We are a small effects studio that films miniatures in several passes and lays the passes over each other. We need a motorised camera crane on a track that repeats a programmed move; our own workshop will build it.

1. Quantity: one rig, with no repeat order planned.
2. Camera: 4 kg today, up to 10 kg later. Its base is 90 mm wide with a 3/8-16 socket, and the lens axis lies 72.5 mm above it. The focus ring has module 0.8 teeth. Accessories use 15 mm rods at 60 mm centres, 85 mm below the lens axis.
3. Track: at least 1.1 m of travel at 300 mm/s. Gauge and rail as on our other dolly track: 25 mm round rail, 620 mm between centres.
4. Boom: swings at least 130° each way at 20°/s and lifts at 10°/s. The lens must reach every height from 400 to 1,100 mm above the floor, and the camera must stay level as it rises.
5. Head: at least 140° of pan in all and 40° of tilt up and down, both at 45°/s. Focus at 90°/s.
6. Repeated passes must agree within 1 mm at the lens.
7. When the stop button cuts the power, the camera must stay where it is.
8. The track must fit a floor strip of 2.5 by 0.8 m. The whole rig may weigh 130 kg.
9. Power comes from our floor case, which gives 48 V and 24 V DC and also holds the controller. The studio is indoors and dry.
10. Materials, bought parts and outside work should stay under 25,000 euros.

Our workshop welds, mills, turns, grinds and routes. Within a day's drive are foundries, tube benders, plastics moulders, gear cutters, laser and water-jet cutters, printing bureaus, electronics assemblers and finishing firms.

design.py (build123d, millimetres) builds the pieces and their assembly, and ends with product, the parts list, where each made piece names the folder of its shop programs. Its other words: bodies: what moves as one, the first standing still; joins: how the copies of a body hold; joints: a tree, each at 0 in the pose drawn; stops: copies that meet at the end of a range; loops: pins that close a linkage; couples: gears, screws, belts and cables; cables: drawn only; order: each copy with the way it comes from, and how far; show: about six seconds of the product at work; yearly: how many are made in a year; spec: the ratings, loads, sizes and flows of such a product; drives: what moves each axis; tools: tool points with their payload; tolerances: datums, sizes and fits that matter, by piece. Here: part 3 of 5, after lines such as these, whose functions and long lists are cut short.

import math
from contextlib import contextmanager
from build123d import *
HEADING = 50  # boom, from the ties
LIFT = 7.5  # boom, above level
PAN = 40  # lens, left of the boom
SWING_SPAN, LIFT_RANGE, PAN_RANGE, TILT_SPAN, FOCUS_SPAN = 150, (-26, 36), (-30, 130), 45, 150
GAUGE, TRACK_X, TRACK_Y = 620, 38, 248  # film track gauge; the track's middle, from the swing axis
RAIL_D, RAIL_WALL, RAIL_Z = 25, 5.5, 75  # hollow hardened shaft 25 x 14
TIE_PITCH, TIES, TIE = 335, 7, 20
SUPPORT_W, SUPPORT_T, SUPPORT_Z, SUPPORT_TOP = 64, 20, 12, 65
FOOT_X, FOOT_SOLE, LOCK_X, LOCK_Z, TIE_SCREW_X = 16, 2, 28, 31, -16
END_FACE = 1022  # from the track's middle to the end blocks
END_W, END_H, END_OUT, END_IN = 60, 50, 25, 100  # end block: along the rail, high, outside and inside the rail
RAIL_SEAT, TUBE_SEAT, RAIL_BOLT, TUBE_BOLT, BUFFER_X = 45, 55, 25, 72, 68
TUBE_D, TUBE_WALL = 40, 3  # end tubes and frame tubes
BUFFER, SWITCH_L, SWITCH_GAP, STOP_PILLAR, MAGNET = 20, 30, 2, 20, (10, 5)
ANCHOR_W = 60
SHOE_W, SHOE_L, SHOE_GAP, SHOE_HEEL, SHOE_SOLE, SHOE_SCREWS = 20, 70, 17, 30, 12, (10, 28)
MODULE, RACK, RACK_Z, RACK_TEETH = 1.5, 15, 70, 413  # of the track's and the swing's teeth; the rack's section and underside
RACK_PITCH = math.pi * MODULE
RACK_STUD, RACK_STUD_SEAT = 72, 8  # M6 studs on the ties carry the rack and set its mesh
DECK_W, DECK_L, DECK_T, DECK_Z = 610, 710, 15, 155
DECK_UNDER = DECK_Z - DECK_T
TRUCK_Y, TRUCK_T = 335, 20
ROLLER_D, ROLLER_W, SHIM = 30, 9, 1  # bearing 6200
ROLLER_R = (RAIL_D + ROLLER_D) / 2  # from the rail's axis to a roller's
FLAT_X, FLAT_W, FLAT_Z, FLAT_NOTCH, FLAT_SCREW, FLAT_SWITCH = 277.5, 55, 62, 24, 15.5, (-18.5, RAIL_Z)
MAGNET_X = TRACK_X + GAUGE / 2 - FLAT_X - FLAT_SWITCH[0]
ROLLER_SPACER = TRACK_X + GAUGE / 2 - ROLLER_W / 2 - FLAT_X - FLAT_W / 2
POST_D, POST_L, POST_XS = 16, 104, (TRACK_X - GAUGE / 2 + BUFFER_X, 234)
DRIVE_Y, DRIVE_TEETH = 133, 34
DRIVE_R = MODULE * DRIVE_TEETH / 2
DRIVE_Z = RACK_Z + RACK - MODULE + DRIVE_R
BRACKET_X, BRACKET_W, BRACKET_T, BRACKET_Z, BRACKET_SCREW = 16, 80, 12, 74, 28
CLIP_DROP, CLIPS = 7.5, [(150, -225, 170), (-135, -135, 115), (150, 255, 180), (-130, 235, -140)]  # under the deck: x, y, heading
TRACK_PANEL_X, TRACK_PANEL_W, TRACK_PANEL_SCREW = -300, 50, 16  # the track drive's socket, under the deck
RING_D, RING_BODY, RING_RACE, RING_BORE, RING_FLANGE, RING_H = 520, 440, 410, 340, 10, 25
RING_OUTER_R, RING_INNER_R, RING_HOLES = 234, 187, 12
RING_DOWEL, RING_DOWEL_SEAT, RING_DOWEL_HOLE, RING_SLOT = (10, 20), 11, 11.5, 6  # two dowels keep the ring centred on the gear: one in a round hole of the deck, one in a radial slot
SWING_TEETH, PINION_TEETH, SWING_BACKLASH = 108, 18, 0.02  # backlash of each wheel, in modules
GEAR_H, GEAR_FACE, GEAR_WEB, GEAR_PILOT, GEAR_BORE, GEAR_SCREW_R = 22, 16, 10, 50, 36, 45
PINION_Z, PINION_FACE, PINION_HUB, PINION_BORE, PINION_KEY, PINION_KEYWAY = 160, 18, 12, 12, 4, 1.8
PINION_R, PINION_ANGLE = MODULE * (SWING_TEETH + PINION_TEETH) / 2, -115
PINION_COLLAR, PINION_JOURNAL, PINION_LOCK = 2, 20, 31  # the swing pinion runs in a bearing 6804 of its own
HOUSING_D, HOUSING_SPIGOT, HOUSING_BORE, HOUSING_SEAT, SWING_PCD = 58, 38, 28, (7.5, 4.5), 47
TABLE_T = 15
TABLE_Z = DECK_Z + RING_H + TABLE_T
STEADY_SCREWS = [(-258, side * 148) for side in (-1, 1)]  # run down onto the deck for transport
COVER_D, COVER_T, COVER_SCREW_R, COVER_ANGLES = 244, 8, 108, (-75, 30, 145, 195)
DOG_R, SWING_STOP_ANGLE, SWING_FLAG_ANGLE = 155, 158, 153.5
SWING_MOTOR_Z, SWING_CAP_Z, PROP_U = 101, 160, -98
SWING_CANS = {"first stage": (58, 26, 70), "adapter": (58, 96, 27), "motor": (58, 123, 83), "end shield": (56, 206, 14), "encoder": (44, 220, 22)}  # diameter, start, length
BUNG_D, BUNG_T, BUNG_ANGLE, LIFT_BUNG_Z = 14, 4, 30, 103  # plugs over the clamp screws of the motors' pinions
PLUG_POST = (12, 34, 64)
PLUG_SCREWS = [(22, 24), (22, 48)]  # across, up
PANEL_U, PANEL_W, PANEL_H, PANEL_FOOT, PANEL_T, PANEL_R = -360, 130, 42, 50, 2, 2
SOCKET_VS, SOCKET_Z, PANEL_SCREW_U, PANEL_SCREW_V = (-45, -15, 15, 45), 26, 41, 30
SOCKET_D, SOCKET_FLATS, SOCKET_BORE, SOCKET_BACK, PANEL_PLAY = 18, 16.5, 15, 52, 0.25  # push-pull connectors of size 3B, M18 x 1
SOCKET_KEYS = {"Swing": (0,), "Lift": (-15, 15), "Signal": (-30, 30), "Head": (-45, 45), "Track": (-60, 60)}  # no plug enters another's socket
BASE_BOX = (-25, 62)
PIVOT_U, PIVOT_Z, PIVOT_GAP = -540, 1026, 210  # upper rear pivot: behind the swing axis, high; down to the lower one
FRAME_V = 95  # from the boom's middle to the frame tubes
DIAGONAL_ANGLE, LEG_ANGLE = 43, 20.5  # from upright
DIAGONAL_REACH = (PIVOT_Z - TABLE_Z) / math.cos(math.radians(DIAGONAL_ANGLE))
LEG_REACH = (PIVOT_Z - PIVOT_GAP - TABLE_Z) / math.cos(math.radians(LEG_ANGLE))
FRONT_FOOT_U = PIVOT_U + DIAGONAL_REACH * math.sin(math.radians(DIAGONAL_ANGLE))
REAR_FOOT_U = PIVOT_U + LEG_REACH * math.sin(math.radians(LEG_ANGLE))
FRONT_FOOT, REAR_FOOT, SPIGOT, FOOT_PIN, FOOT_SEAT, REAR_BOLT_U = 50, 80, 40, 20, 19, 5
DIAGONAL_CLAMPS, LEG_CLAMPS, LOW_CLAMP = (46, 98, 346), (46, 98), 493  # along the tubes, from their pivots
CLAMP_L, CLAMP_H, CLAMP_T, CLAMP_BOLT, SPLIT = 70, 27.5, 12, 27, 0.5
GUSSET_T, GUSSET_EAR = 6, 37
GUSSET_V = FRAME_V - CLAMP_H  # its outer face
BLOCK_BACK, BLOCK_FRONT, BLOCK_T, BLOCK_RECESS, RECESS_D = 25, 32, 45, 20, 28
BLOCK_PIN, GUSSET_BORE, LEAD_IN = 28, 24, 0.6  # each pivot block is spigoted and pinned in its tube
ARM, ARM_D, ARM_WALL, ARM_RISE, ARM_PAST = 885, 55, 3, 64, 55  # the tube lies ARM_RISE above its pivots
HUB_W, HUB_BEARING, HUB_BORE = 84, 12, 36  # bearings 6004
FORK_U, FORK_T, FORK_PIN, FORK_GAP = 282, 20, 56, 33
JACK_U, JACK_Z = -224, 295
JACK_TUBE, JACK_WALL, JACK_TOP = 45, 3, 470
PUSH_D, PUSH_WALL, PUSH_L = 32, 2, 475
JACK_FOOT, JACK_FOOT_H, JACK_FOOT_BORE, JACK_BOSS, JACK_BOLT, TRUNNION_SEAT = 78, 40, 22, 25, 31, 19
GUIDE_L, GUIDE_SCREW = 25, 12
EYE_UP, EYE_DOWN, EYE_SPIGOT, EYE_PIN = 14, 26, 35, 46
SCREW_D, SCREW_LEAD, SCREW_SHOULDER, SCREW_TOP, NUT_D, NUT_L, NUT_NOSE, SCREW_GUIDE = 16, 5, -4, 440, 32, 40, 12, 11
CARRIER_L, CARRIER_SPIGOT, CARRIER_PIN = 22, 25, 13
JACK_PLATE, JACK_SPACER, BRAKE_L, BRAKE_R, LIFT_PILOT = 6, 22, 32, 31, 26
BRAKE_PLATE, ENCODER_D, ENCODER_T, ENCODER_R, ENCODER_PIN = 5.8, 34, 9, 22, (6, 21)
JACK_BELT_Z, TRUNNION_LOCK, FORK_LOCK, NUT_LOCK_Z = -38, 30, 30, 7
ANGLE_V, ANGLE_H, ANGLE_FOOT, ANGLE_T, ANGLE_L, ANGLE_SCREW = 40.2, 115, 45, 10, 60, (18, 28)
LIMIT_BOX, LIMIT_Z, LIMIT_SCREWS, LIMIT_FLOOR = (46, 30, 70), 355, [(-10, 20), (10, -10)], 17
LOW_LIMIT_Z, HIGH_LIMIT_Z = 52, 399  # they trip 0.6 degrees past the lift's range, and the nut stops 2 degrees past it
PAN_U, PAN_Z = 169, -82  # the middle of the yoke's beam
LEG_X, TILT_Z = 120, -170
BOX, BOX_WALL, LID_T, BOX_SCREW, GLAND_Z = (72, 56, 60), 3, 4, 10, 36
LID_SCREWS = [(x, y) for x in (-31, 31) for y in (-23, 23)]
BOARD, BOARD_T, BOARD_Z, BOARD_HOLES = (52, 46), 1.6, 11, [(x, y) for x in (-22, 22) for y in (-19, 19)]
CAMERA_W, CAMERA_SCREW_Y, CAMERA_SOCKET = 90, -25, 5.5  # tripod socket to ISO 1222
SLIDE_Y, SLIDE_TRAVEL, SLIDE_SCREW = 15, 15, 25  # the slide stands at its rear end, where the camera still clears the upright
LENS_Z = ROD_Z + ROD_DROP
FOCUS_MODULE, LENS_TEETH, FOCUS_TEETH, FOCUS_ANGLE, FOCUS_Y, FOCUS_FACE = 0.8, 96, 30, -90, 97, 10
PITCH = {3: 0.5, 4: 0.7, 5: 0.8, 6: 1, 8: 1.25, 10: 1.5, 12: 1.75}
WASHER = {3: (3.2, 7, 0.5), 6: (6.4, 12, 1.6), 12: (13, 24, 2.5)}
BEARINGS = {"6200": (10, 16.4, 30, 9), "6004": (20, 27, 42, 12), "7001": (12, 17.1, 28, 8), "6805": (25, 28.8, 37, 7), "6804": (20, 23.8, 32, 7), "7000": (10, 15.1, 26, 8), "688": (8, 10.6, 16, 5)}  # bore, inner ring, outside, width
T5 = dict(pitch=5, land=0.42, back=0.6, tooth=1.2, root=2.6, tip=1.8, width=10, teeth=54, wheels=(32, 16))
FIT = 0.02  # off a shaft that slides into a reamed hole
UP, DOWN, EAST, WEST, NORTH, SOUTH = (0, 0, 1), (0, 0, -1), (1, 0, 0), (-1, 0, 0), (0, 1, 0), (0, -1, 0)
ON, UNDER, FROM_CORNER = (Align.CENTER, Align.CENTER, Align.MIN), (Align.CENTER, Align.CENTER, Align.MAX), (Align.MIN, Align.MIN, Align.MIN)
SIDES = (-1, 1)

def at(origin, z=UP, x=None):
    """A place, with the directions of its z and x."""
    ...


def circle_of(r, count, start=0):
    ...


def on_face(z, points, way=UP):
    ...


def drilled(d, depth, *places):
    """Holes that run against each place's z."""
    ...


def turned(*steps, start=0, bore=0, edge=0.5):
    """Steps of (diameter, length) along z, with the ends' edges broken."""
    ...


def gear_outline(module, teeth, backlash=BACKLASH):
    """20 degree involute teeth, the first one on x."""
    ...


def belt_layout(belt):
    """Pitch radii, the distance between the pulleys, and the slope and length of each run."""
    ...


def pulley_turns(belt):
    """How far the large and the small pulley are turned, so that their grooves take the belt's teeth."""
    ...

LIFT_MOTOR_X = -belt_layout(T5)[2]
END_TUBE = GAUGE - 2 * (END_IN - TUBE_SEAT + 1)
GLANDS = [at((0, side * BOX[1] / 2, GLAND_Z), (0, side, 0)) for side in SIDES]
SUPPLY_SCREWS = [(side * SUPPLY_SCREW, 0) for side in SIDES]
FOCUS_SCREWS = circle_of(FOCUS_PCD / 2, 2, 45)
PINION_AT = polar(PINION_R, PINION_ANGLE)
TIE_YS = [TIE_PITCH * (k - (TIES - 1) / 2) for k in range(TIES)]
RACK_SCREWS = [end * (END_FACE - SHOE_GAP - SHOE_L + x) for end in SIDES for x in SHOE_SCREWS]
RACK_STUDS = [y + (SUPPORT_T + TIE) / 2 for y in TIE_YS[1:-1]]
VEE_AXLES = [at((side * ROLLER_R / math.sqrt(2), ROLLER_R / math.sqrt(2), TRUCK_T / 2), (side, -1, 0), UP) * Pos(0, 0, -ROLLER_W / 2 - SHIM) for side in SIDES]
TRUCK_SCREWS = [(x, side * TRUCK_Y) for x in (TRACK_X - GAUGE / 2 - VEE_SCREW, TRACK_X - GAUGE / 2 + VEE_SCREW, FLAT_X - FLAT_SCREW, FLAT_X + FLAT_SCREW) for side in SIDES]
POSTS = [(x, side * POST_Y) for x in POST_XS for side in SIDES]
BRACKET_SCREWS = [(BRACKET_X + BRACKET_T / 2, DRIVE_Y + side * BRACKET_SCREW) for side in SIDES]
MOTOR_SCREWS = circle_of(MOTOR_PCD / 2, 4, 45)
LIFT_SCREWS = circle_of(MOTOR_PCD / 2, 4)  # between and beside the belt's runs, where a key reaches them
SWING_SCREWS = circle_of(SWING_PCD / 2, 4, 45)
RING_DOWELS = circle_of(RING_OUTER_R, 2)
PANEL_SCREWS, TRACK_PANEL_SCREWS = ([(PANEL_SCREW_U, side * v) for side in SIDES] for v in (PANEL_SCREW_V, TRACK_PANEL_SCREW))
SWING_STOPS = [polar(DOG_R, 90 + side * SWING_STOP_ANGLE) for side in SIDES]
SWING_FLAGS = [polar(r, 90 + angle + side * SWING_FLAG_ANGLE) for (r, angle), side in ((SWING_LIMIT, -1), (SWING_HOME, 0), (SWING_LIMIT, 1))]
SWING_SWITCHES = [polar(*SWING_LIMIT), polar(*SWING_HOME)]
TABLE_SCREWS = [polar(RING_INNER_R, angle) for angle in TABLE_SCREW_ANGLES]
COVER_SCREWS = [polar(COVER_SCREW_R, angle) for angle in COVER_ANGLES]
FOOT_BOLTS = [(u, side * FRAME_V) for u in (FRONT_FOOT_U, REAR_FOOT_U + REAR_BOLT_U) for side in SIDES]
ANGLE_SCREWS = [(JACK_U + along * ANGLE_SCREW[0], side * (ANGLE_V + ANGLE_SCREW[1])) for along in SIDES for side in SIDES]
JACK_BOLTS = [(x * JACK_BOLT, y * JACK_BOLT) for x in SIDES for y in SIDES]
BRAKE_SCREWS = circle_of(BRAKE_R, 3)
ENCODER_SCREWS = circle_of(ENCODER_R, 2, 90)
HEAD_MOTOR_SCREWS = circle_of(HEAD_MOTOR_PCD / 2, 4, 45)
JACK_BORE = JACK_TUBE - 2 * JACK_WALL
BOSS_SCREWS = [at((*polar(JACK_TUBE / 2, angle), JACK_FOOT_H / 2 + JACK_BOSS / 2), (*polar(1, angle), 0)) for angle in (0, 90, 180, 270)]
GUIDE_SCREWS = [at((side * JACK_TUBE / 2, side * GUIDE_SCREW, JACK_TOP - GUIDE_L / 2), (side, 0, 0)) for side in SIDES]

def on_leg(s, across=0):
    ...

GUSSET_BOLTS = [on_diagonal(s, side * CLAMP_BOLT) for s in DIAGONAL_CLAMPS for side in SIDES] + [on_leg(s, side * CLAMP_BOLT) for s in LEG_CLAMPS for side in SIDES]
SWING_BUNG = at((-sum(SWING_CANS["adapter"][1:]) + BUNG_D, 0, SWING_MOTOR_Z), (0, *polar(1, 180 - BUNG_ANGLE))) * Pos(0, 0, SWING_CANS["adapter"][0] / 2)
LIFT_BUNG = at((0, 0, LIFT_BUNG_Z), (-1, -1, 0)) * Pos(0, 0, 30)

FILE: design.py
def make_trunk_plug():
    """An elbow plug, in its socket; the cable leaves along x."""
    with BuildPart() as plug:
        turned((SOCKET_BORE - 0.1, 12.5), (SOCKET_D, 24), start=-10.5, edge=1)
        with Locations(*[Rot(0, 0, angle) * Pos(0, -SOCKET_BORE / 2, 2) for angle in SOCKET_KEYS["Head"]]):  # keys
            Box(1.4, 1.2, 7, align=UNDER)
        with Locations(at((0, 0, 16), EAST)):
            Cylinder(8, 36, align=ON)
    return plug.part


def make_camera_body():
    with BuildPart() as body:
        with BuildSketch(Plane.YZ) as side:
            Polygon((-80, 0), (80, 0), (80, 112), (55, 126), (-80, 126), align=None)
            fillet(side.vertices().filter_by_position(Axis.Y, 100, 130), 12)
        extrude(amount=CAMERA_W / 2, both=True)
        fillet([edge for edge in body.edges() if abs(edge.center().X) > CAMERA_W / 2 - 1 and edge.center().Z > 1], 6)
        with Locations((-5, -35, 124)):  # viewfinder and eyecup
            Box(40, 85, 44, align=ON)
        with Locations(at((-5, -77.5, 150), SOUTH)):
            Cone(17, 26, 24, align=ON)
        drilled(30, 12, at((-5, -101.5, 150), SOUTH))
        drilled(9.525, CAMERA_SOCKET, at((0, CAMERA_SCREW_Y, 0), DOWN))
    return body.part


def make_camera_back():
    """Monitor and battery."""
    with BuildPart() as back:
        with Locations((2, -92.5, -18)):
            Box(68, 25, 60, align=ON)
        with Locations((0, -90, 42)):
            Box(36, 20, 72, align=ON)
        fillet(back.edges().filter_by(Axis.Y), 2)
        with Locations((0, -105, 22)):
            Box(48, 3, 28, mode=Mode.SUBTRACT)
    return back.part


def make_camera_screen():
    with BuildPart() as screen:
        with Locations((0, -104, 22)):
            Box(48, 1, 28)
    return screen.part


def make_camera_grip():
    with BuildPart() as grip:
        with BuildSketch(Plane.YZ.offset(CAMERA_W / 2)):
            with Locations((-20, 40)):
                RectangleRounded(104, 64, 22)
        extrude(amount=12)
        fillet(grip.edges().group_by(Axis.X)[-1], 8)
    return grip.part


def make_lens():
    """Along z, from the camera's front."""
    with BuildPart() as lens:
        turned((68, FOCUS_Y - 80.1), (60, FOCUS_FACE + 0.2), (66, 75), start=80, edge=0)
        with BuildSketch(Plane.XY.offset(182)):
            RectangleRounded(76, 70, 20)
        with BuildSketch(Plane.XY.offset(207)):
            RectangleRounded(104, 80, 8)
        loft(ruled=True)
        with Locations((0, 0, 207)):
            Cone(26, 36, 24, align=UNDER, mode=Mode.SUBTRACT)
    return lens.part


def make_focus_ring():
    with BuildPart() as ring:
        extrude(gear_outline(FOCUS_MODULE, LENS_TEETH), FOCUS_FACE, UP)
        Hole(30.05)
    return ring.part


# ======== What each piece is

ALUMINIUM, STEEL, ACETAL = "aluminium 6061-T6", "steel C45", "acetal (POM)"
LOOKS = {ALUMINIUM: "aluminium", STEEL: "steel", ACETAL: "white plastic"}
MADE_OF = {
    "Rail": ("hardened shaft steel", "steel"),
    "Drive cover": (ALUMINIUM, "black paint"),
    "Worm bush": (STEEL, "blackened steel"),
    **dict.fromkeys(("Socket panel", "Track panel", "End cover"), ("aluminium 5052-H32", "aluminium")),
    **dict.fromkeys(("Junction board", "Head board"), ("FR4", "green plastic")),
    **dict.fromkeys(("Jack guide", "Screw guide", "Nut carrier", "Focus pinion"), (ACETAL, LOOKS[ACETAL])),
    **dict.fromkeys(("Stop post", "Track pinion", "Swing gear", "Swing pinion", "Upper axle", "Lower axle", "Front axle", "Spring bar", "Pan spindle", "Tilt shaft", "Brake plate", "Spur gear", "Lay shaft"), (STEEL, LOOKS[STEEL])),
}


def thread(d, place, length, male=False, pitch=None):
    """A thread of a bought part, running against the place's z."""
    return {"male": male, "d": d, "pitch": pitch or PITCH[d], "from": list(place.position), "to": list((place * Pos(0, 0, -length)).position)}


def bought(name, finish, grams=None, material=None, threads=()):
    entry = {"bought": name, "finish": finish, "grams": grams, "material": material, "threads": list(threads)}
    return {key: value for key, value in entry.items() if value}


def flange_threads(m=5, screws=MOTOR_SCREWS):
    return [thread(m, place, 2.4 * m) for place in on_face(0, screws, DOWN)]


TRACK_MOTOR = "DC servo gear motor 48 V 150 W, planetary 30:1, 10 N m, with spring-applied brake 24 V 8 W, 0.2 N m, and encoder"
SWING_MOTOR = "DC servo gear motor 48 V 100 W, planetary and right-angle 200:1, backlash 6 arcmin, 12 N m, with encoder"
LIFT_MOTOR = "DC servo gear motor 48 V 200 W, planetary 3:1, 1.5 N m, with encoder"
HEAD_MOTOR = "DC servo motor 48 V 70 W, 0.18 N m, with encoder"
FOCUS_MOTOR = "DC servo gear motor 24 V 6 W, planetary 100:1, 0.4 N m, with encoder"
SLEWING_RING = "four-point slewing ring 520 x 340 x 25, aluminium rings with steel wire races, sealed, preloaded to 8 N m of drag, two pilot holes for dowels"
BALL_SCREW = "ball screw 16 x 5 with threaded-nose nut, ends machined"
BRAKE = "spring-applied brake 24 V 11 W, 2 N m"
GAS_SPRING = "gas spring 8/18 with eyes 12 and 8, stroke 250, length 585, 300 N"
FOOT = "levelling foot 20, M8 x 31, with vulcanised rubber sole"
SCREW_ENCODER = "optical kit encoder 5 V, 500 lines, line driver, bore 6"
TRUNK_CONNECTOR = "push-pull socket and elbow plug, size 3B, 30 pins 3.5 A, head key, M18 x 1"
CAMERA = "video camera 12 V 15 W with zoom lens and 0.8 module focus gear"
JUNCTION_BOX = "junction box 72 x 56 x 64 with lid"
BOX_THREADS = [thread(3, place, 8) for place in on_face(BOARD_Z, BOARD_HOLES) + on_face(BOX[2], LID_SCREWS)]
GLAND_THREADS = [thread(20, place, BOX_WALL, pitch=1.5) for place in GLANDS]
SOCKET_THREAD = [thread(SOCKET_D, Pos(), 14, True, 1)]
SOCKET_PINS = {"Swing": "12 pins 9 A", "Lift": "22 pins 5 A", "Signal": "10 pins 12 A", "Head": "30 pins 3.5 A", "Track": "16 pins 8 A"}

BOUGHT = {
    "Levelling foot": bought(FOOT, "zinc steel", 23, threads=[thread(8, Pos(0, 0, 37), 31, True)]),
    "Foot sole": bought(FOOT, "black rubber", 1, "rubber"),
    "Buffer": bought("rubber buffer 20 x 20, stud M6 cut to 8", "black rubber", 12, "rubber", [thread(6, Pos(), 8, True)]),
    "Rack": bought("gear rack module 1.5, 15 x 15, C45 blackened, cut to 1946 and tapped", "blackened steel", threads=[thread(m, at((0, y, 0), DOWN), 9.5) for m, ys in ((5, RACK_SCREWS), (6, RACK_STUDS)) for y in ys]),
    "Rack stud": {"bought": f"ROD M6x{RACK_STUD}", "finish": "blackened steel"},
    "Roller screw": bought("shoulder screw 10 x 10, M8, ISO 7379, 12.9", "blackened steel", threads=[thread(8, Pos(), 13, True)]),
    "Roller shim": bought("shim ring DIN 988 10 x 16 x 1", "steel"),
    "Track gearhead": bought(TRACK_MOTOR, "steel", 800, threads=flange_threads()),
    "Track motor": bought(TRACK_MOTOR, "black paint", 1300),
    "Track brake": bought(TRACK_MOTOR, "blackened steel", 200),
    "Track encoder": bought(TRACK_MOTOR, "black plastic", 60),
    "Track motor shaft": bought(TRACK_MOTOR, "steel", 50),
    "Proximity switch": bought("inductive proximity switch M8 x 1, 24 V, PNP normally closed, 4 mm", "nickel", 15, threads=[thread(8, Pos(0, 0, 30), 30, True, 1)]),
    "Magnetic switch": bought("magnetic proximity switch M8 x 1, 24 V, PNP normally closed, 1 mT", "nickel", 15, threads=[thread(8, Pos(0, 0, 30), 30, True, 1)]),
    "Switch nut": bought("thin lock nut M8 x 1, for a proximity switch", "nickel", threads=[thread(8, Pos(0, 0, 4), 4, pitch=1)]),
    "Slewing outer ring": bought(SLEWING_RING, "aluminium", 3100),
    "Slewing inner ring": bought(SLEWING_RING, "aluminium", 2700, threads=[thread(8, place, 22) for place in on_face(RING_H, circle_of(RING_INNER_R, RING_HOLES, 15))]),
    "Ring dowel": {"bought": "ISO2338 10x20"},
    "Stop pillar": bought("hexagon standoff M6 x 20, male, steel", "zinc steel", threads=[thread(6, Pos(), 9, True)]),
    "Motor prop": bought("hexagon standoff M6 x 80, male, steel", "zinc steel", threads=[thread(6, Pos(), 9, True)]),
    "Swing gearhead": bought(SWING_MOTOR, "brass", 900, threads=flange_threads(4, SWING_SCREWS)),
    "Swing angle box": bought(SWING_MOTOR, "aluminium", 600, threads=[thread(6, Pos(0, 0, SWING_CAP_Z), 20)]),
    "Swing first stage": bought(SWING_MOTOR, "#c9b88a paint", 750),
    "Swing adapter": bought(SWING_MOTOR, "aluminium", 150),
    "Swing bung": bought(SWING_MOTOR, "black plastic", 1),
    "Swing motor": bought(SWING_MOTOR, "black paint", 870),
    "Swing end shield": bought(SWING_MOTOR, "aluminium", 80),
    "Swing encoder": bought(SWING_MOTOR, "black plastic", 60),
    "Swing motor shaft": bought(SWING_MOTOR, "steel", 35),
    "Limit plug": bought("hooded 6-way connector, keyed, plug and socket", "white plastic", 70, threads=[thread(4, at((0, y, z), WEST), 12) for y, z in PLUG_SCREWS]),
    **{f"{name} socket": bought(f"push-pull panel socket with cable collet, size 3B, {pins}, {name.lower()} key, M18 x 1", "nickel", 55, threads=SOCKET_THREAD) for name, pins in SOCKET_PINS.items()},
    "Trunk socket": bought(TRUNK_CONNECTOR, "nickel", 25, threads=SOCKET_THREAD),
    "Trunk plug": bought(TRUNK_CONNECTOR, "black paint", 60),
    "Socket nut": bought("ring nut M18 x 1", "nickel", threads=[thread(SOCKET_D, Pos(0, 0, 4), 4, pitch=1)]),
    "Junction box": bought(JUNCTION_BOX, "light grey plastic", 70, "ABS", BOX_THREADS + GLAND_THREADS),
    "Head box": bought("junction box 72 x 56 x 64, punched for a socket", "light grey plastic", 70, "ABS", BOX_THREADS + GLAND_THREADS[:1]),
    "Box lid": bought("lid for the junction box 72 x 56", "light grey plastic", 18, "ABS"),
    "Gland": bought("cable gland M20 x 1.5 with multi-hole insert", "light grey plastic", 8, "PA6", [thread(20, Pos(), 6, True, 1.5)]),
    "Brass gland": bought("brass cable gland M20 x 1.5 with multi-hole insert", "brass", 30, threads=[thread(20, Pos(), 6, True, 1.5)]),
    "Foot pin": bought("slotted spring pin ISO 8752 8 x 40", "blackened steel"),
    "Sleeve pin": bought("slotted spring pin ISO 8752 6 x 16", "blackened steel"),
    "Saddle pin": bought("slotted spring pin ISO 8752 6 x 10", "blackened steel"),
    "Carrier pin": bought("slotted spring pin ISO 8752 4 x 6", "blackened steel"),
    "Eye pin": bought("slotted spring pin ISO 8752 6 x 32", "blackened steel"),
    "Axle washer": bought("large or penny washer ISO7093 M8, 24 x 2, zinc steel", "zinc steel"),
    "Stop washer": bought("large or penny washer ISO7093 M6, 18 x 1.6, zinc steel", "zinc steel"),
    "Shaft washer": bought("large or penny washer ISO7093 M10, 30 x 2.5, zinc steel", "zinc steel"),
    "Spring screw": bought("shoulder screw 8 x 10, M6, ISO 7379, 12.9", "blackened steel", threads=[thread(6, Pos(), 11, True)]),
    "Gas spring body": bought(GAS_SPRING, "steel", 200),
    "Gas spring rod": bought(GAS_SPRING, "chrome", 115),
    "Trunnion pin": {"bought": "ISO2338 12x30"},
    "Fork pin": {"bought": "ISO2338 12x80"},
    "Trunnion bush": bought("flanged plain bush 12 x 14 x 9, PTFE-lined", "bronze", 4),
    "Eye bush": bought("sintered bronze bush 12 x 16 x 20", "bronze", 12),
    "Ball screw": bought(BALL_SCREW, "steel", 680, threads=[thread(12, Pos(0, 0, -JACK_FOOT_H / 2), 10, True, 1), thread(6, Pos(0, 0, SCREW_TOP + SCREW_GUIDE), 14)]),
    "Ball nut": bought(BALL_SCREW, "steel", 190, threads=[thread(26, Pos(0, 0, NUT_NOSE), NUT_NOSE, True, 1.5)]),
    "Worm": bought("worm shaft module 1.25, one start, case-hardened and ground, ends machined", "steel", 115),
    "Worm wheel": bought("throated worm wheel module 1.25, 64 teeth, bore 25 with keyway, run in with its worm in synthetic worm gear grease", "bronze", 560, "phosphor bronze"),
    "Worm shim": bought("shim ring DIN 988 10 x 16 x 1", "steel"),
    "Disc spring": bought("disc spring 20 x 10.2 x 0.8 to DIN 2093 B, pressed from 1.35 to 1.05, 590 N", "blackened steel", 1.46, "spring steel 51CrV4"),
    "Yoke dowel": {"bought": "ISO2338 5x20"},
    "Guide pin": {"bought": "ISO2338 8x20"},
    "Screw shim": bought("shim ring DIN 988 12 x 18 x 1", "steel"),
    "Screw nut": {"bought": "ISO4035 M12x1"},
    "Plate spacer": bought("spacer sleeve 12 x 6.4 x 22, aluminium", "aluminium", 5),
    "Lift gearhead": bought(LIFT_MOTOR, "#5f93c0 paint", 550, threads=flange_threads()),
    "Lift motor": bought(LIFT_MOTOR, "steel", 1150),
    "Lift encoder": bought(LIFT_MOTOR, "black plastic", 90),
    "Lift bung": bought(LIFT_MOTOR, "black plastic", 1),
    "Lift motor shaft": bought(LIFT_MOTOR, "steel", 20),
    "Lift belt": bought("timing belt 10 T5/270", "black rubber", 7, "TPU"),
    "Screw pulley": bought("timing pulley 10 T5, 32 teeth, bore 10", "aluminium", 65, threads=[thread(5, at((24, 0, 0), EAST), 19)]),
    "Lift pulley": bought("timing pulley 10 T5, 16 teeth, bore 8", "aluminium", 15, threads=[thread(4, at((12, 0, 0), EAST), 8)]),
    "Brake body": bought(BRAKE, "blackened steel", 620, threads=[thread(3, place, 8) for place in on_face(BRAKE_L, ENCODER_SCREWS)]),
    "Brake rotor": bought(BRAKE, "steel", 60),
    "Screw encoder": bought(SCREW_ENCODER, "black plastic", 15),
    "Encoder hub": bought(SCREW_ENCODER, "aluminium", 2),
    "Limit box": bought("hooded terminal housing, 6 ways, 24 V", "white plastic", 80),
    "Camera supply": bought("camera adapter 24 V to 12 V, 20 W, with video and trigger line driver", "black plastic", 300, threads=[thread(4, place, 10) for place in on_face(0, SUPPLY_SCREWS, DOWN)]),
    "Arm grommet": bought("rubber tube grommet for tube 55 x 3, bore 34", "black rubber", material="rubber"),
    "Exit grommet": bought("rubber push-in grommet 30 x 24", "black rubber", material="rubber"),
    "Lead grommet": bought("rubber push-in grommet 8 x 4", "black rubber", material="rubber"),
    "Trunk clip": bought("rubber-lined P-clip 11 mm, band 12 wide, M6", "blackened steel", 7),
    "Lead clip": bought("rubber-lined P-clip 5 mm, band 8 wide, M4", "zinc steel", 2),
    "Bundle tie": bought("cable tie 4.8 x 120", "grey plastic", 1, "PA6"),
    "Cable clip": bought("self-adhesive cable tie mount 20 x 20, with its tie", "black plastic", 2, "PA6"),
    "Arm plug": bought("rubber end plug for tube 55 x 3", "black rubber", material="rubber"),
    "Magnet": {"bought": "MAGNET 10x5"},
    "Cable strap": bought("hook-and-loop cable strap 25 wide", "black rubber", 5, "fabric"),
    "Head motor": bought(HEAD_MOTOR, "black paint", 430, threads=flange_threads(3, HEAD_MOTOR_SCREWS)),
    "Head motor shaft": bought(HEAD_MOTOR, "steel"),
    "Head belt": bought("timing belt GT2 6 x 136", "black rubber", 2, "rubber"),
    "Lay pulley": bought("timing pulley GT2, 36 teeth, bore 8", "aluminium", 12, threads=[thread(3, at((9, 0, 8), EAST), 5)]),
    "Head pulley": bought("timing pulley GT2, 16 teeth, bore 5", "aluminium", 4, threads=[thread(3, at((6.5, 0, 8), EAST), 4)]),
    "Key": bought("parallel key DIN6885 A 8 x 7 x 20, steel C45", "steel"),
    "Focus motor": bought(FOCUS_MOTOR, "black paint", 110, threads=flange_threads(3, FOCUS_SCREWS)),
    "Focus motor shaft": bought(FOCUS_MOTOR, "steel", 8),
    "Camera screw": bought("camera screw 3/8-16 x 3/4", "steel", threads=[thread(9.525, Pos(), 19, True, 25.4 / 16)]),
    "Camera body": bought(CAMERA, "black plastic", 2400, threads=[thread(9.525, at((0, CAMERA_SCREW_Y, 0), DOWN), CAMERA_SOCKET, pitch=25.4 / 16)]),
    "Camera back": bought(CAMERA, "grey plastic", 500),
    "Camera screen": bought(CAMERA, "dark grey plastic", 10),
    "Camera grip": bought(CAMERA, "black rubber", 80),
    "Lens": bought(CAMERA, "black plastic", 900),
    "Focus ring": bought(CAMERA, "black plastic", 25),
}

# ======== Where each copy sits, what it moves with, and the order in which it goes in

PLACES, BODIES, ORDER, JOINS, JOINTS, LOOPS, COUPLES, STOPS = {}, {"track": []}, [], [], [], [], [], []
BENCH = [ORDER]  # the groups that are being built, innermost last
SCREWS = {"ISO4762": "Socket screw", "ISO4017": "Hexagon bolt", "ISO10642": "Countersunk screw", "ISO4026": "Set screw"}


def point(frame, *xyz):
    return [round(c, 4) for c in (frame * Pos(*xyz)).position]


def toward(frame, way=UP):
    return [round(c, 6) for c in ((frame * Pos(way)).position - frame.position).normalized()]


def sits(piece, body, place):
    PLACES.setdefault(piece, []).append(place)
    copy = f"{piece}-{len(PLACES[piece])}"
    BODIES.setdefault(body, []).append(copy)
    return copy


def put(names, way, travel):
    BENCH[-1].append({"put": names, "from": way, "travel": travel})


def fit(piece, body, *places, way=UP, travel=40):
    """Copies that don't touch each other; way is the side that they come from, as the piece sees it."""
    names, sides = [sits(piece, body, place) for place in places], {}
    for name, place in zip(names, places):
        sides.setdefault(tuple(toward(place, way)), []).append(name)
    for side, copies_ in sides.items():
        put(copies_, list(side), travel)
    return names[0] if len(names) == 1 else names


def by_way_of(*path):
    """The last step takes several moves, from its place outward."""
    BENCH[-1][-1] = {"put": BENCH[-1][-1]["put"], "path": list(path)}


def unit(way, travel, *parts):
    """The parts of one bought unit go in together."""
    names = [sits(*part) for part in parts]
    put(names, way, travel)
    return names


def laid(piece, body, place, how):
    name = sits(piece, body, place)
    BENCH[-1].append({"put": [name], "in_place": how})
    return name


@contextmanager
def group(name, way, travel):
    """Built aside, then put in as one."""
    BENCH.append([])
    yield
    ORDER.append({"group": name, "steps": BENCH.pop()})
    put([f"@{name}"], way, travel)


def screws(standard, m, length, body, *places, sunk=0):
    # Every screw and nut that isn't a setting goes in with medium thread lock, which the parts list leaves out
    piece = f"{SCREWS[standard]} M{m}x{length}"
    BOUGHT[piece] = {"bought": f"{standard} M{m}x{length}", "finish": "zinc steel"}
    return fit(piece, body, *places, travel=length + sunk + 2)


def set_screw(m, length, body, tip, sunk=0):
    """tip: the place on the shaft that it bears on, with z outward."""
    return screws("ISO4026", m, length, body, tip * Pos(0, 0, length), sunk=sunk)


def nuts(m, body, *places, way=UP, travel=15):
    BOUGHT[f"Nut M{m}"] = {"bought": f"ISO4032 M{m}"}
    return fit(f"Nut M{m}", body, *places, way=way, travel=travel)


def washers(m, body, *places):
    BOUGHT[f"Washer M{m}"] = {"bought": f"ISO7089 M{m}"}
    fit(f"Washer M{m}", body, *places, travel=10)
    return [place * Pos(0, 0, WASHER[m][2]) for place in places]


def through_bolts(standard, m, length, grip, body, *places):
    screws(standard, m, length, body, *places)
    nuts(m, body, *[place * at((0, 0, -grip), DOWN) for place in places])


def bearing(size, outer_body, inner_body, place, housing=None, travel=20):
    """It stands on the place, and comes from above it."""
    name = {"7000": "angular contact ball bearing 7000, 10 x 26 x 8, sealed", "7001": "angular contact ball bearing 7001, 12 x 28 x 8"}.get(size, f"BEARING {size}")
    BOUGHT[f"Outer ring {size}"] = BOUGHT[f"Inner ring {size}"] = {"bought": name, "finish": "steel"}
    outer, inner = unit(toward(place), travel, (f"Outer ring {size}", outer_body, place), (f"Inner ring {size}", inner_body, place))
    if housing:
        JOINS.append([outer, housing, "press"])
    return outer, inner


def pressed(piece, body, into, *places, **how):
    """Pins that are driven into one piece."""
    names = fit(piece, body, *places, **how)
    JOINS.extend([name, into, "press"] for name in (names if len(places) > 1 else [names]))


def socket(piece, body, place, wall):
    fit(piece, body, place, travel=SOCKET_BACK + 5)
    fit("Socket nut", body, place * at((0, 0, -wall), DOWN), travel=SOCKET_BACK)


def switch(body, place, nut_z, nut_way, way=UP, piece="Proximity switch"):
    """Its lock nut stands on the wall at nut_z, on the side nut_way."""
    fit(piece, body, place, way=way)
    fit("Switch nut", body, place * at((0, 0, nut_z), nut_way), travel=SWITCH_L)


def joint(name, on, moves, frame, way=UP, kind="hinge", **more):
    JOINTS.append({"name": name, "type": kind, "on": on, "moves": moves, "at": point(frame, 0, 0, 0), "axis": toward(frame, way), **more})


def loop(first, second, frame, way=UP):
    LOOPS.append({"between": [first, second], "at": point(frame, 0, 0, 0), "axis": toward(frame, way)})


def couple(follows, drive, follower, driver, **how):
    COUPLES.append({"follows": follows, "drive": drive, "between": [follower, driver], **how})


def meshing(turn, teeth, other_teeth, side):
    """How far a gear is turned that meshes, on this side, with one whose first tooth stands at turn."""
    return side + 180 + (180 + (side - turn) * teeth) / other_teeth


def each(frame, places):
    return [frame * place for place in places]


TURRET = Rot(0, 0, HEADING)  # x along the boom
UPPER = TURRET * Pos(PIVOT_U, 0, PIVOT_Z) * Rot(0, -LIFT, 0)
LOWER = Pos(0, 0, -PIVOT_GAP) * UPPER
FRONT = UPPER * Pos(ARM, 0, 0) * Rot(0, LIFT, 0)
HEAD = FRONT * Pos(PAN_U, 0, PAN_Z) * Rot(0, 0, PAN - 90)  # y along the lens
CRADLE = HEAD * Pos(0, 0, TILT_Z)
LENS = CRADLE * Pos(0, SLIDE_Y, LENS_Z)


def strut(foot, top):
    """The frame and length of a strut in the boom's plane, between two pivots."""
    span = top.position - foot.position
    return Plane(foot.position, x_dir=Vector(toward(TURRET, NORTH)).cross(span), z_dir=span).location, span.length


def span_range(foot, arm, *pin):
    """How much shorter and longer a strut gets over the lift's range."""
    lengths = [strut(foot, arm * Rot(0, LIFT - angle, 0) * Pos(*pin))[1] for angle in (LIFT, *LIFT_RANGE)]
    return [round(lengths[1] - lengths[0] - 1, 1), round(lengths[2] - lengths[0] + 1, 1)]


FORK = (FORK_U, 0, ARM_RISE - FORK_PIN)
JACK, JACK_LENGTH = strut(TURRET * Pos(JACK_U, 0, JACK_Z), UPPER * Pos(FORK))
RAIL_XS = [TRACK_X + side * GAUGE / 2 for side in SIDES]
BUFFER_Y = END_FACE - BUFFER - TRUCK_Y - TRUCK_T / 2
TRACK_RANGE = [TRACK_Y - BUFFER_Y, TRACK_Y + BUFFER_Y]
CLIP_PLACES = [Pos(x, y, DECK_UNDER) * Rot(0, 0, heading) for x, y, heading in CLIPS]

TRACK_PANEL = at((TRACK_PANEL_X, DRIVE_Y, DECK_UNDER), DOWN)
TRACK_SOCKET = TRACK_PANEL * at((0, 0, SOCKET_Z), WEST)
MOTORS = {}


def lay_track():
    supports = [at((x, TRACK_Y + y + SUPPORT_T / 2, 0), SOUTH) for y in TIE_YS for x in RAIL_XS]
    ties = [Pos(TRACK_X, TRACK_Y + y + (SUPPORT_T + TIE) / 2, SUPPORT_Z + TIE / 2) for y in TIE_YS]
    with group("ladder", list(UP), 100):
        for x in RAIL_XS:
            fit("Rail", "track", at((x, TRACK_Y + END_FACE + RAIL_SEAT, RAIL_Z), SOUTH), way=NORTH)
        fit("Rail support", "track", *supports, way=SOUTH)
        screws("ISO4762", 6, 60, "track", *[place * at((0, SUPPORT_Z, SUPPORT_T / 2), SOUTH) for place in supports])
        for place in supports:
            unit(list(DOWN), 40, *[(piece, "track", place * at((FOOT_X, 0, SUPPORT_T / 2), NORTH)) for piece in ("Levelling foot", "Foot sole")])
        screws("ISO4762", 6, 10, "track", *[place * at((FOOT_X + 4, LOCK_Z, SUPPORT_T / 2), EAST) * Pos(0, 0, 10) for place in supports])  # their tips lock the feet
        fit("Tie", "track", *ties, way=NORTH)
        screws("ISO4762", 6, 30, "track", *[place * at((side * GAUGE / 2 + TIE_SCREW_X, TIE / 2, 0), NORTH) for place in ties for side in SIDES])
        studs = [(TRACK_X, TRACK_Y + y) for y in RACK_STUDS]
        with group("rack", list(UP), 40):
            fit("Rack", "track", Pos(TRACK_X, TRACK_Y, RACK_Z))
            fit("Rack stud", "track", *on_face(RACK_Z + RACK_STUD_SEAT, studs), way=DOWN, travel=15)
            nuts(6, "track", *on_face(SUPPORT_Z + TIE, studs), way=DOWN, travel=35)
        nuts(6, "track", *on_face(SUPPORT_Z, studs, DOWN))  # each pair of nuts is set with the pinion over it
    for end, name in zip(SIDES, ("near end", "far end")):
        middle = at((TRACK_X, TRACK_Y + end * (END_FACE + END_W / 2), RAIL_Z), EAST, (0, end, 0))
        blocks = [at((x, TRACK_Y + end * END_FACE, RAIL_Z), (0, 0, -side * end), (-side, 0, 0)) for side, x in zip(SIDES, RAIL_XS)]
        on_top = lambda x, y: [Pos(0, 0, END_H / 2) * Pos(point(place, x, y, 0)) for place in blocks]
        with group(name, [0, end, 0], RAIL_SEAT + 10):
            fit("End tube", "track", middle * Pos(0, 0, -END_TUBE / 2))
            anchor = at(middle.position, (end, 0, 0), (0, end, 0))
            fit("Rack anchor", "track", anchor, travel=END_TUBE)
            screws("ISO4762", 6, 10, "track", anchor * at((0, TUBE_D / 2 + 10, ANCHOR_W / 4), NORTH))  # its tip bears on the tube
            names = fit("End block", "track", *blocks, way=WEST, travel=TUBE_SEAT + 10)
            JOINS.append([fit("Magnet", "track", blocks[1] * at((MAGNET_X, MAGNET[1] + 0.2, 0), SOUTH), travel=10), names[1], "glue"])
            through_bolts("ISO4017", 8, 60, END_H, "track", *on_top(TUBE_BOLT, END_W / 2))
            fit("Buffer", "track", *[place * at((BUFFER_X, 0, 0), SOUTH) for place in blocks], travel=15)
            screws("ISO4017", 8, 100, "track", middle * at((END_W / 2, 0, 0), EAST))
            nuts(8, "track", middle * at((-END_W / 2, 0, 0), WEST), travel=50)
            fit("Rack shoe", "track", at((TRACK_X - end * SHOE_W / 2, TRACK_Y + end * (END_FACE - SHOE_GAP - SHOE_L), RACK_Z), (end, 0, 0), (0, end, 0)), way=WEST)
        through_bolts("ISO4017", 8, 60, END_H, "track", *on_top(0, RAIL_BOLT))
    screws("ISO4762", 5, 20, "track", *on_face(RACK_Z - SHOE_SOLE, [(TRACK_X, TRACK_Y + y) for y in RACK_SCREWS], DOWN))


def roller(place):
    name = f"roller {len(PLACES.get('Outer ring 6200', ())) + 1}"
    bearing("6200", name, "carriage", place)
    joint(name, "carriage", name, place * Pos(0, 0, ROLLER_W / 2))


def build_carriage():
    bracket = at((BRACKET_X, DRIVE_Y, DRIVE_Z), EAST)
    motor = at((BRACKET_X, DRIVE_Y, DRIVE_Z), WEST, DOWN)
    pinion = at((TRACK_X - PINION_FACE / 2, DRIVE_Y, DRIVE_Z), EAST, DOWN) * Rot(0, 0, math.degrees((TRACK_Y + RACK_PITCH / 2 - DRIVE_Y) / DRIVE_R))
    shaft = pinion * at((0, 0, BRACKET_X + PINION_FACE / 2 - TRACK_X), DOWN, WEST)
    with group("carriage", list(UP), 200):
        fit("Deck", "carriage", Pos(0, 0, DECK_UNDER))
        for side, name in zip(SIDES, ("rear", "front")):
            vee, flat = (at((x, side * TRUCK_Y + TRUCK_T / 2, z), SOUTH) for x, z in ((RAIL_XS[0], RAIL_Z), (FLAT_X, 0)))
            with group(f"{name} vee truck", list(DOWN), 30):
                fit("Vee truck", "carriage", vee)
                for axle_ in each(vee, VEE_AXLES):
                    fit("Roller shim", "carriage", axle_, travel=10)
                    roller(axle_ * Pos(0, 0, SHIM))
                    fit("Roller screw", "carriage", axle_, travel=25)
            with group(f"{name} flat truck", list(DOWN), 30):
                axle_ = flat * at((FLAT_W / 2, RAIL_Z + ROLLER_R, TRUCK_T / 2), EAST)
                fit("Flat truck", "carriage", flat)
                fit("Roller spacer", "carriage", axle_)
                roller(axle_ * Pos(0, 0, ROLLER_SPACER))
                screws("ISO4762", 10, 65, "carriage", axle_ * Pos(0, 0, ROLLER_SPACER + ROLLER_W))
                switch("carriage", track_switch(side), SWITCH_L - TRUCK_T, DOWN, piece="Magnetic switch")
        JOINS.extend([clip, "Deck-1", "glue"] for clip in fit("Cable clip", "carriage", *CLIP_PLACES, way=DOWN, travel=15))
        fit("Stop post", "carriage", *on_face(DECK_UNDER - POST_L, POSTS), way=DOWN)
        screws("ISO10642", 8, 30, "carriage", *on_face(DECK_Z, TRUCK_SCREWS + POSTS))
        with group("track drive", list(DOWN), 30):
            fit("Drive bracket", "carriage", bracket)
            unit(list(WEST), 60, *[(f"Track {part}", "carriage", motor) for part in ("gearhead", "motor", "brake", "encoder")], ("Track motor shaft", "track pinion", shaft))
            screws("ISO10642", 5, 20, "carriage", *each(bracket, on_face(BRACKET_T, MOTOR_SCREWS)))
            fit("Track pinion", "track pinion", pinion)
            set_screw(5, 5, "track pinion", pinion * at((0, (PINION_BORE - FIT) / 2, PINION_FACE + PINION_HUB / 2), NORTH))
        screws("ISO10642", 6, 30, "carriage", *on_face(DECK_Z, BRACKET_SCREWS))
        with group("track panel", list(DOWN), 20):
            fit("Track panel", "carriage", TRACK_PANEL)
            socket("Track socket", "carriage", TRACK_SOCKET, PANEL_T)
        screws("ISO4762", 5, 10, "carriage", *each(TRACK_PANEL, on_face(PANEL_T, TRACK_PANEL_SCREWS)))
    joint("track", "track", "carriage", Pos(0, 0, RAIL_Z), NORTH, "slide", range=TRACK_RANGE, lifts_off=True)  # from buffer to buffer; like a film dolly, it stays on the rails by its weight, and lifts off for transport
    STOPS.extend({"joint": "track", "at": end, "between": pair} for end, pair in zip(TRACK_RANGE, (["Stop post-1", "Buffer-1"], ["Stop post-2", "Buffer-3"])))
    joint("track pinion", "carriage", "track pinion", pinion * Pos(0, 0, PINION_FACE / 2))
    couple("track pinion", "track", "Track pinion-1", "Rack-1", ratio=-math.degrees(1 / DRIVE_R))
    MOTORS["track"] = ["Track gearhead-1", "Track motor shaft-1"]


def track_switch(side):
    """Flush with the truck, where nothing can strike it; it trips 40 from its magnet, 20 before the buffer touches."""
    return at((FLAT_X + FLAT_SWITCH[0], side * (TRUCK_Y + TRUCK_T / 2 - SWITCH_L), FLAT_SWITCH[1]), (0, side, 0))


TABLE = TURRET * Pos(0, 0, TABLE_Z)
SWING_FLANGE = TABLE * Pos(*PINION_AT, COVER_T)
BASE_BOX_AT = TABLE * Pos(*BASE_BOX, COVER_T)
PANEL = TABLE * Pos(PANEL_U, 0, 0)
SOCKETS = {name: PANEL * at((0, v, SOCKET_Z), WEST) for name, v in zip(SOCKET_KEYS, SOCKET_VS)}
SWING_LIMIT_AT, SWING_HOME_AT = each(TABLE, on_face(0, SWING_SWITCHES, DOWN))
LIMIT_PLUG = SWING_FLANGE * Pos(PLUG_POST[0] / 2, 0, SWING_CAP_Z)


def mount_turntable():
    fit("Swing gear", "carriage", Pos(0, 0, DECK_Z))
    screws("ISO4762", 8, 25, "carriage", *on_face(DECK_Z + GEAR_WEB, circle_of(GEAR_SCREW_R, 4, 45)))
    fit("Stop pillar", "carriage", *on_face(DECK_Z, SWING_STOPS))
    screws("ISO4762", 8, 12, "carriage", *on_face(DECK_Z, SWING_FLAGS))  # flags: the limit switch's 3 degrees before each stop, and the home switch's
    unit(list(UP), 40, ("Slewing outer ring", "carriage", Pos(0, 0, DECK_Z)), ("Slewing inner ring", "turret", TURRET * Pos(0, 0, DECK_Z)))
    in_slot, in_hole = on_face(DECK_Z - RING_DOWEL_SEAT, RING_DOWELS)
    pressed("Ring dowel", "carriage", "Slewing outer ring-1", in_slot, travel=25)  # the ring slides and swings on it until it runs true to the gear
    screws("ISO4762", 8, 25, "carriage", *on_face(DECK_Z + RING_FLANGE, circle_of(RING_OUTER_R, RING_HOLES, 15)))
    pressed("Ring dowel", "carriage", "Deck-1", in_hole, travel=25)  # its hole is then drilled and reamed through flange and deck
    with group("table", list(UP), 40):
        fit("Table", "turret", TABLE * Pos(0, 0, -TABLE_T))
        fit("Stop pillar", "turret", TABLE * at((DOG_R, 0, -TABLE_T), DOWN))
        for place in (SWING_LIMIT_AT, SWING_HOME_AT):
            switch("turret", place, TABLE_T, UP, DOWN)
        screws("ISO4026", 8, 35, "turret", *each(TABLE, on_face(0, STEADY_SCREWS)))
    screws("ISO10642", 8, 30, "turret", *each(TABLE, on_face(0, TABLE_SCREWS)))
    joint("swing", "carriage", "turret", TABLE, range=[90 - HEADING - SWING_SPAN, 90 - HEADING + SWING_SPAN])


def junction_box(body, frame, box, board, gland, *gland_places):
    fit(box, body, frame, travel=20)
    screws("ISO4762", 4, 10, body, *each(frame, on_face(BOX_WALL, [(side * BOX_SCREW, 0) for side in SIDES])))
    fit(board, body, frame * Pos(0, 0, BOARD_Z), travel=BOX[2])
    screws("ISO4762", 3, 8, body, *each(frame, on_face(BOARD_Z + BOARD_T, BOARD_HOLES)))
    fit(gland, body, *each(frame, gland_places), travel=10)


def box_lid(body, frame):
    fit("Box lid", body, frame * Pos(0, 0, BOX[2]), travel=10)
    screws("ISO4762", 3, 10, body, *each(frame, on_face(BOX[2] + LID_T, LID_SCREWS)))


def mount_swing_drive():
    turn = meshing(0, SWING_TEETH, PINION_TEETH, HEADING + PINION_ANGLE) + 10 * 360 / PINION_TEETH  # its set screw faces the housing's hole
    pinion = Pos(*point(SWING_FLANGE, 0, 0, 0)[:2], PINION_Z) * Rot(0, 0, turn)
    flange = SWING_FLANGE * Rot(0, 0, PINION_ANGLE)
    housing = flange * Pos(0, 0, -COVER_T - TABLE_T)
    fit("Motor prop", "turret", TABLE * Pos(PROP_U, PINION_AT[1]), travel=15)
    with group("swing drive", list(UP), 60):
        fit("Drive cover", "turret", TABLE)
        shaft = SWING_FLANGE * Rot(0, 0, turn - HEADING + 180)
        unit(list(UP), 60, ("Swing gearhead", "turret", flange), *[(f"Swing {part}", "turret", SWING_FLANGE) for part in ("angle box", *SWING_CANS)], ("Swing bung", "turret", SWING_FLANGE * SWING_BUNG * Pos(0, 0, -BUNG_T)), ("Swing motor shaft", "swing pinion", shaft))
        with group("pinion housing", list(DOWN), 50):
            bearing("6804", "turret", "swing pinion", housing * at((0, 0, BEARINGS["6804"][3]), DOWN), fit("Pinion housing", "turret", housing))
        screws("ISO4762", 4, 25, "turret", *each(housing, on_face(HOUSING_SEAT[1], SWING_SCREWS, DOWN)), sunk=HOUSING_SEAT[1])
        fit("Swing pinion", "swing pinion", pinion, way=DOWN)
        set_screw(4, 4, "swing pinion", pinion * at((0, (PINION_BORE - FIT) / 2, PINION_LOCK), NORTH), sunk=20)
        fit("Plug post", "turret", SWING_FLANGE * Pos(0, 0, SWING_CAP_Z))
        screws("ISO4762", 6, 80, "turret", SWING_FLANGE * Pos(0, 0, SWING_CAP_Z + PLUG_POST[2]))
        fit("Limit plug", "turret", LIMIT_PLUG, way=EAST)
        screws("ISO4762", 4, 20, "turret", *[LIMIT_PLUG * at((-PLUG_POST[0], y, z), WEST) for y, z in PLUG_SCREWS])
        junction_box("turret", BASE_BOX_AT, "Junction box", "Junction board", "Gland", *GLANDS)
        box_lid("turret", BASE_BOX_AT)
    screws("ISO4762", 6, 20, "turret", *each(TABLE, on_face(COVER_T, COVER_SCREWS)))
    joint("swing pinion", "turret", "swing pinion", pinion * Pos(0, 0, PINION_FACE / 2))
    couple("swing pinion", "swing", "Swing pinion-1", "Swing gear-1", ratio=SWING_TEETH / PINION_TEETH)
    MOTORS["swing"] = ["Swing gearhead-1", "Swing motor shaft-1"]


def mount_panel():
    with group("socket panel", list(UP), 20):
        fit("Socket panel", "turret", PANEL)
        for name, place in SOCKETS.items():
            socket(f"{name} socket", "turret", place, PANEL_T)
    screws("ISO4762", 5, 12, "turret", *each(PANEL, on_face(PANEL_T, PANEL_SCREWS)))


def belt_stage(belt, frame):
    """The places of its large and small pulley; the frame lies on the large one, with x toward the small."""
    large, small = pulley_turns(belt)
    return frame * Rot(0, 0, large), frame * Pos(belt_layout(belt)[2], 0) * Rot(0, 0, small)


LIFT_FLANGE = JACK * Pos(LIFT_MOTOR_X, 0, -JACK_FOOT_H / 2)
LIMIT_BOX_AT = JACK * Pos(-JACK_TUBE / 2, 0, LIMIT_Z)
LOW_FACE, HIGH_FACE = NUT_D / 2 + SWITCH_GAP, JACK_BORE / 2 + 0.3  # the limit switches' faces, from the screw's axis
LOW_LIMIT = JACK * at((0, LOW_FACE + SWITCH_L, LOW_LIMIT_Z), SOUTH)
HIGH_LIMIT = JACK * at((-HIGH_FACE - SWITCH_L, 0, HIGH_LIMIT_Z), EAST, NORTH)
BRAKE_Z = -JACK_FOOT_H / 2 - JACK_PLATE - JACK_SPACER - BRAKE_PLATE
SCREW_ENCODER_AT = JACK * at((0, 0, BRAKE_Z - BRAKE_L), DOWN)


def build_jack():
    sole_z, up, down = -JACK_FOOT_H / 2, toward(JACK), toward(JACK, DOWN)
    belt_frame = JACK * Pos(0, 0, JACK_BELT_Z) * Rot(0, 0, 180)
    large, small = belt_stage(T5, belt_frame)
    screw = large * Pos(0, 0, -JACK_BELT_Z)
    eye = JACK * Pos(0, 0, JACK_LENGTH)
    push = eye * Pos(0, 0, -EYE_DOWN - PUSH_L)
    carrier = push * Pos(0, 0, -CARRIER_L)
    brackets = [TURRET * at((JACK_U, side * ANGLE_V, TABLE_Z), (side, 0, 0), (0, side, 0)) for side in SIDES]
    with group("jack", list(UP), 30):
        foot_ = fit("Jack foot", "jack", JACK)
        for pin in fit("Trunnion pin", "jack", *[JACK * at((0, side * (JACK_FOOT / 2 - TRUNNION_SEAT), 0), (0, side, 0)) for side in SIDES], travel=25):
            JOINS.append([pin, foot_, "press"])  # a light drive fit, m6 in H7: its set screw holds it
        for side in SIDES:
            set_screw(5, 12, "jack", JACK * Pos(0, side * TRUNNION_LOCK, 6))
        for k in range(2):
            bearing("7001", "jack", "lift screw", JACK * at((0, 0, SCREW_SHOULDER - k * BEARINGS["7001"][3]), DOWN))
        with group("screw", up, 145):
            unit(up, 40, ("Ball screw", "lift screw", screw), ("Ball nut", "push tube", carrier))
            fit("Nut carrier", "push tube", carrier, travel=SCREW_TOP)
            set_screw(5, 6, "push tube", carrier * at((-13, 0, NUT_LOCK_Z), WEST))
            JOINS.append([fit("Screw guide", "lift screw", JACK * Pos(0, 0, SCREW_TOP)), "Ball screw-1", "press"])
            fit("Stop washer", "lift screw", JACK * Pos(0, 0, SCREW_TOP + SCREW_GUIDE), travel=10)  # it backs the guide, which is the jack's upper stop
            screws("ISO4762", 6, 12, "lift screw", JACK * Pos(0, 0, SCREW_TOP + SCREW_GUIDE + 1.6))
            fit("Push tube", "push tube", push, travel=SCREW_TOP)
            for pin in fit("Carrier pin", "push tube", *[push * at((0, side * (PUSH_D / 2 - 6), CARRIER_PIN), (0, side, 0)) for side in SIDES], travel=10):
                JOINS.append([pin, "Push tube-1", "press"])
        fit("Screw shim", "lift screw", JACK * at((0, 0, sole_z), DOWN), travel=80)
        fit("Screw nut", "lift screw", JACK * at((0, 0, sole_z - SHIM), DOWN), travel=80)
        fit("Jack tube", "jack", JACK, travel=JACK_LENGTH)
        screws("ISO4762", 5, 10, "jack", *each(JACK, BOSS_SCREWS))
        fit("Jack guide", "jack", JACK, travel=JACK_LENGTH - JACK_TOP + GUIDE_L)
        screws("ISO4762", 3, 10, "jack", *each(JACK, GUIDE_SCREWS))
        with group("eye", up, EYE_SPIGOT + 5):
            fit("Jack eye", "push tube", eye)
            JOINS.append([fit("Eye bush", "push tube", eye * at((0, -10, 0), NORTH)), "Jack eye-1", "press"])
        JOINS.append([fit("Eye pin", "push tube", eye * at((-PUSH_D / 2, 0, -EYE_PIN), EAST)), "Jack eye-1", "press"])
        fit("Limit box", "jack", LIMIT_BOX_AT, way=WEST)
        screws("ISO4762", 3, 20, "jack", *[LIMIT_BOX_AT * at((-LIMIT_FLOOR, y, z), WEST) for y, z in LIMIT_SCREWS])
        for place, face in ((LOW_LIMIT, LOW_FACE), (HIGH_LIMIT, HIGH_FACE)):
            switch("jack", place, face + SWITCH_L - JACK_TUBE / 2, DOWN, DOWN)
        with group("lift motor", down, 80):
            fit("Motor plate", "jack", JACK * Pos(0, 0, sole_z - JACK_PLATE))
            unit(up, 40, ("Lift gearhead", "jack", LIFT_FLANGE * Rot(0, 0, 45)), *[(f"Lift {part}", "jack", LIFT_FLANGE) for part in ("motor", "encoder")], ("Lift bung", "jack", LIFT_FLANGE * LIFT_BUNG * Pos(0, 0, -BUNG_T)), ("Lift motor shaft", "lift rotor", small * Pos(0, 0, sole_z - JACK_BELT_Z)))
            screws("ISO4762", 5, 16, "jack", *each(LIFT_FLANGE, on_face(-JACK_PLATE, LIFT_SCREWS, DOWN)))  # tightened once the belt is taut
        for piece, body, place, m, length, flat in (("Screw pulley", "lift screw", large, 5, 16, 4), ("Lift pulley", "lift rotor", small, 4, 6, 3.5)):
            fit(piece, body, place, way=DOWN, travel=70)
            set_screw(m, length, body, place * at((flat, 0, 0), EAST))
        belt = laid("Lift belt", "jack", belt_frame, "wound")  # endless: it goes on together with its pulleys
        fit("Plate spacer", "jack", *each(JACK, on_face(sole_z - JACK_PLATE, JACK_BOLTS, DOWN)))
        fit("Brake plate", "jack", JACK * Pos(0, 0, BRAKE_Z), way=DOWN, travel=50)
        screws("ISO4762", 6, 50, "jack", *each(JACK, on_face(BRAKE_Z, JACK_BOLTS, DOWN)))
        unit(down, 45, ("Brake body", "jack", JACK * at((0, 0, BRAKE_Z), DOWN)), ("Brake rotor", "lift screw", screw * at((0, 0, BRAKE_Z), DOWN)))
        screws("ISO4762", 4, 40, "jack", *each(JACK, on_face(BRAKE_Z - BRAKE_L, BRAKE_SCREWS, DOWN)))
        _, hub = unit(down, 15, ("Screw encoder", "jack", SCREW_ENCODER_AT), ("Encoder hub", "lift screw", SCREW_ENCODER_AT * Pos(0, 0, 1)))  # it tells of a broken belt or a slipping pulley
        JOINS.append([hub, "Ball screw-1", "glue"])  # with retaining compound
        screws("ISO4762", 3, 8, "jack", *each(SCREW_ENCODER_AT, on_face(2, ENCODER_SCREWS)))
        for place, name in zip(brackets, ("near", "far")):
            with group(f"{name} jack bracket", toward(place, EAST), 20):
                bracket = fit("Jack bracket", "turret", place)
                JOINS.append([fit("Trunnion bush", "turret", place * at((0, JACK_Z - TABLE_Z, 0), WEST), travel=15), bracket, "press"])
    screws("ISO4762", 8, 25, "turret", *each(TABLE, on_face(ANGLE_T, ANGLE_SCREWS)))
    joint("jack pivot", "turret", "jack", JACK, SOUTH, range=[-1.5, 4])  # the ranges inside the linkage are what the lift asks of them, with a margin
    joint("jack stroke", "jack", "push tube", eye, UP, "slide", range=span_range(JACK, UPPER, *FORK))
    joint("lift screw", "jack", "lift screw", JACK * Pos(0, 0, SCREW_SHOULDER - 8))
    joint("lift rotor", "jack", "lift rotor", LIFT_FLANGE)
    loop("push tube", "upper arm", eye, NORTH)
    couple("lift screw", "jack stroke", "Ball screw-1", "Ball nut-1", ratio=-360 / SCREW_LEAD, unit=True)
    couple("lift rotor", "lift screw", "Lift pulley-1", "Screw pulley-1", belt=belt)
    MOTORS["lift"] = ["Lift gearhead-1", "Lift motor shaft-1"]


def side_plane(v, way=SOUTH):
    """x along the boom and y up, from the upper rear pivot."""
    return TURRET * at((PIVOT_U, v, PIVOT_Z), way)


def outward(side, v, u, z, frame=TURRET * Pos(PIVOT_U, 0, PIVOT_Z)):
    """A place on a side face, with z pointing away from the boom's middle."""
    return frame * at((u, side * v, z), (0, side, 0))


CLIP_BOLT = on_leg(LEG_CLAMPS[1], -CLAMP_BOLT)
TRUNK_CLIP_AT = outward(-1, GUSSET_T - GUSSET_V, *CLIP_BOLT) * Rot(0, 0, 180 + LEG_ANGLE)


def erect_frame(side, name):
    """Its clamps and the bolts of its feet are tightened once both axles are in."""
    across = toward(TURRET, (0, side, 0))
    struts = (("Diagonal", "Front foot", "Upper", FRONT_FOOT_U, FRONT_FOOT, DIAGONAL_ANGLE, DIAGONAL_REACH, DIAGONAL_CLAMPS), ("Rear leg", "Rear foot", "Lower", REAR_FOOT_U, REAR_FOOT, LEG_ANGLE, LEG_REACH, (*LEG_CLAMPS, LOW_CLAMP)))
    bolts = [TABLE * Pos(u, v, FOOT_SEAT) for u, v in FOOT_BOLTS if v * side > 0]
    grip, outer_face = 2 * CLAMP_H + GUSSET_T, FRAME_V + CLAMP_H
    with group(f"{name} frame", list(UP), 60):
        fit("Gusset", "turret", side_plane(side * (GUSSET_V - GUSSET_T / 2) + GUSSET_T / 2))
        for tube_, foot_, which, u, length, angle, reach, clamps in struts:
            sole_ = TABLE * Pos(u, side * FRAME_V) * Rot(0, -angle, 0)
            block = sole_ * at((0, side * (GUSSET_V - FRAME_V), reach), (0, side, 0), DOWN)
            halves = lambda way: [sole_ * at((0, 0, reach - s - CLAMP_T / 2), UP, (way * side, 0, 0)) for s in clamps]
            fit("Half clamp", "turret", *halves(-1), way=SOUTH)
            with group(f"{name} {tube_.lower()}", across, 60):
                plug = fit(foot_, "turret", sole_)
                fit(tube_, "turret", sole_ * Pos(0, 0, length), travel=SPIGOT + 5)
                pressed("Foot pin", "turret", plug, sole_ * at((0, -side * TUBE_D / 2, length + FOOT_PIN), (0, side, 0)), travel=45)
                plug = fit(f"{which} pivot block", "turret", block, way=WEST, travel=SPIGOT + 5)
                pressed("Foot pin", "turret", plug, block * at((BLOCK_FRONT + BLOCK_PIN, -TUBE_D / 2, CLAMP_H), NORTH), travel=45)
            fit("Half clamp", "turret", *halves(1), way=NORTH)
        fit("Rear spacer", "turret", *[outward(side, HUB_W / 2, 0, z) for z in (0, -PIVOT_GAP)], way=DOWN, travel=15)
        through_bolts("ISO4762", 6, 70, grip, "turret", *[outward(side, outer_face, *bolt) for bolt in GUSSET_BOLTS if side < 0 or bolt != CLIP_BOLT])
        if side > 0:
            fit("Trunk clip", "turret", TRUNK_CLIP_AT, travel=15)
            through_bolts("ISO4762", 6, 70, grip + 1.6, "turret", outward(side, outer_face, *CLIP_BOLT))
        through_bolts("ISO4762", 6, 65, 2 * CLAMP_H, "turret", outward(side, outer_face, *on_leg(LOW_CLAMP, CLAMP_BOLT)))
    nuts(10, "turret", *[place * at((0, 0, -FOOT_SEAT - TABLE_T), DOWN) for place in bolts], way=(0, -side, 0), travel=120)
    screws("ISO4762", 10, 45, "turret", *bolts)
    by_way_of([0, 0, 120], [150 * c for c in across])


def pivot_bearings(arm, pin_body, housing, frame):
    """Two bearings with a sleeve between them; frame: the middle of the pivot."""
    bearing("6004", arm, pin_body, frame * at((0, HUB_W / 2 - HUB_BEARING, 0), NORTH), housing)
    fit("Inner spacer", pin_body, frame * at((0, HUB_W / 2 - HUB_BEARING, 0), SOUTH), travel=HUB_W)
    bearing("6004", arm, pin_body, frame * at((0, HUB_BEARING - HUB_W / 2, 0), SOUTH), housing)
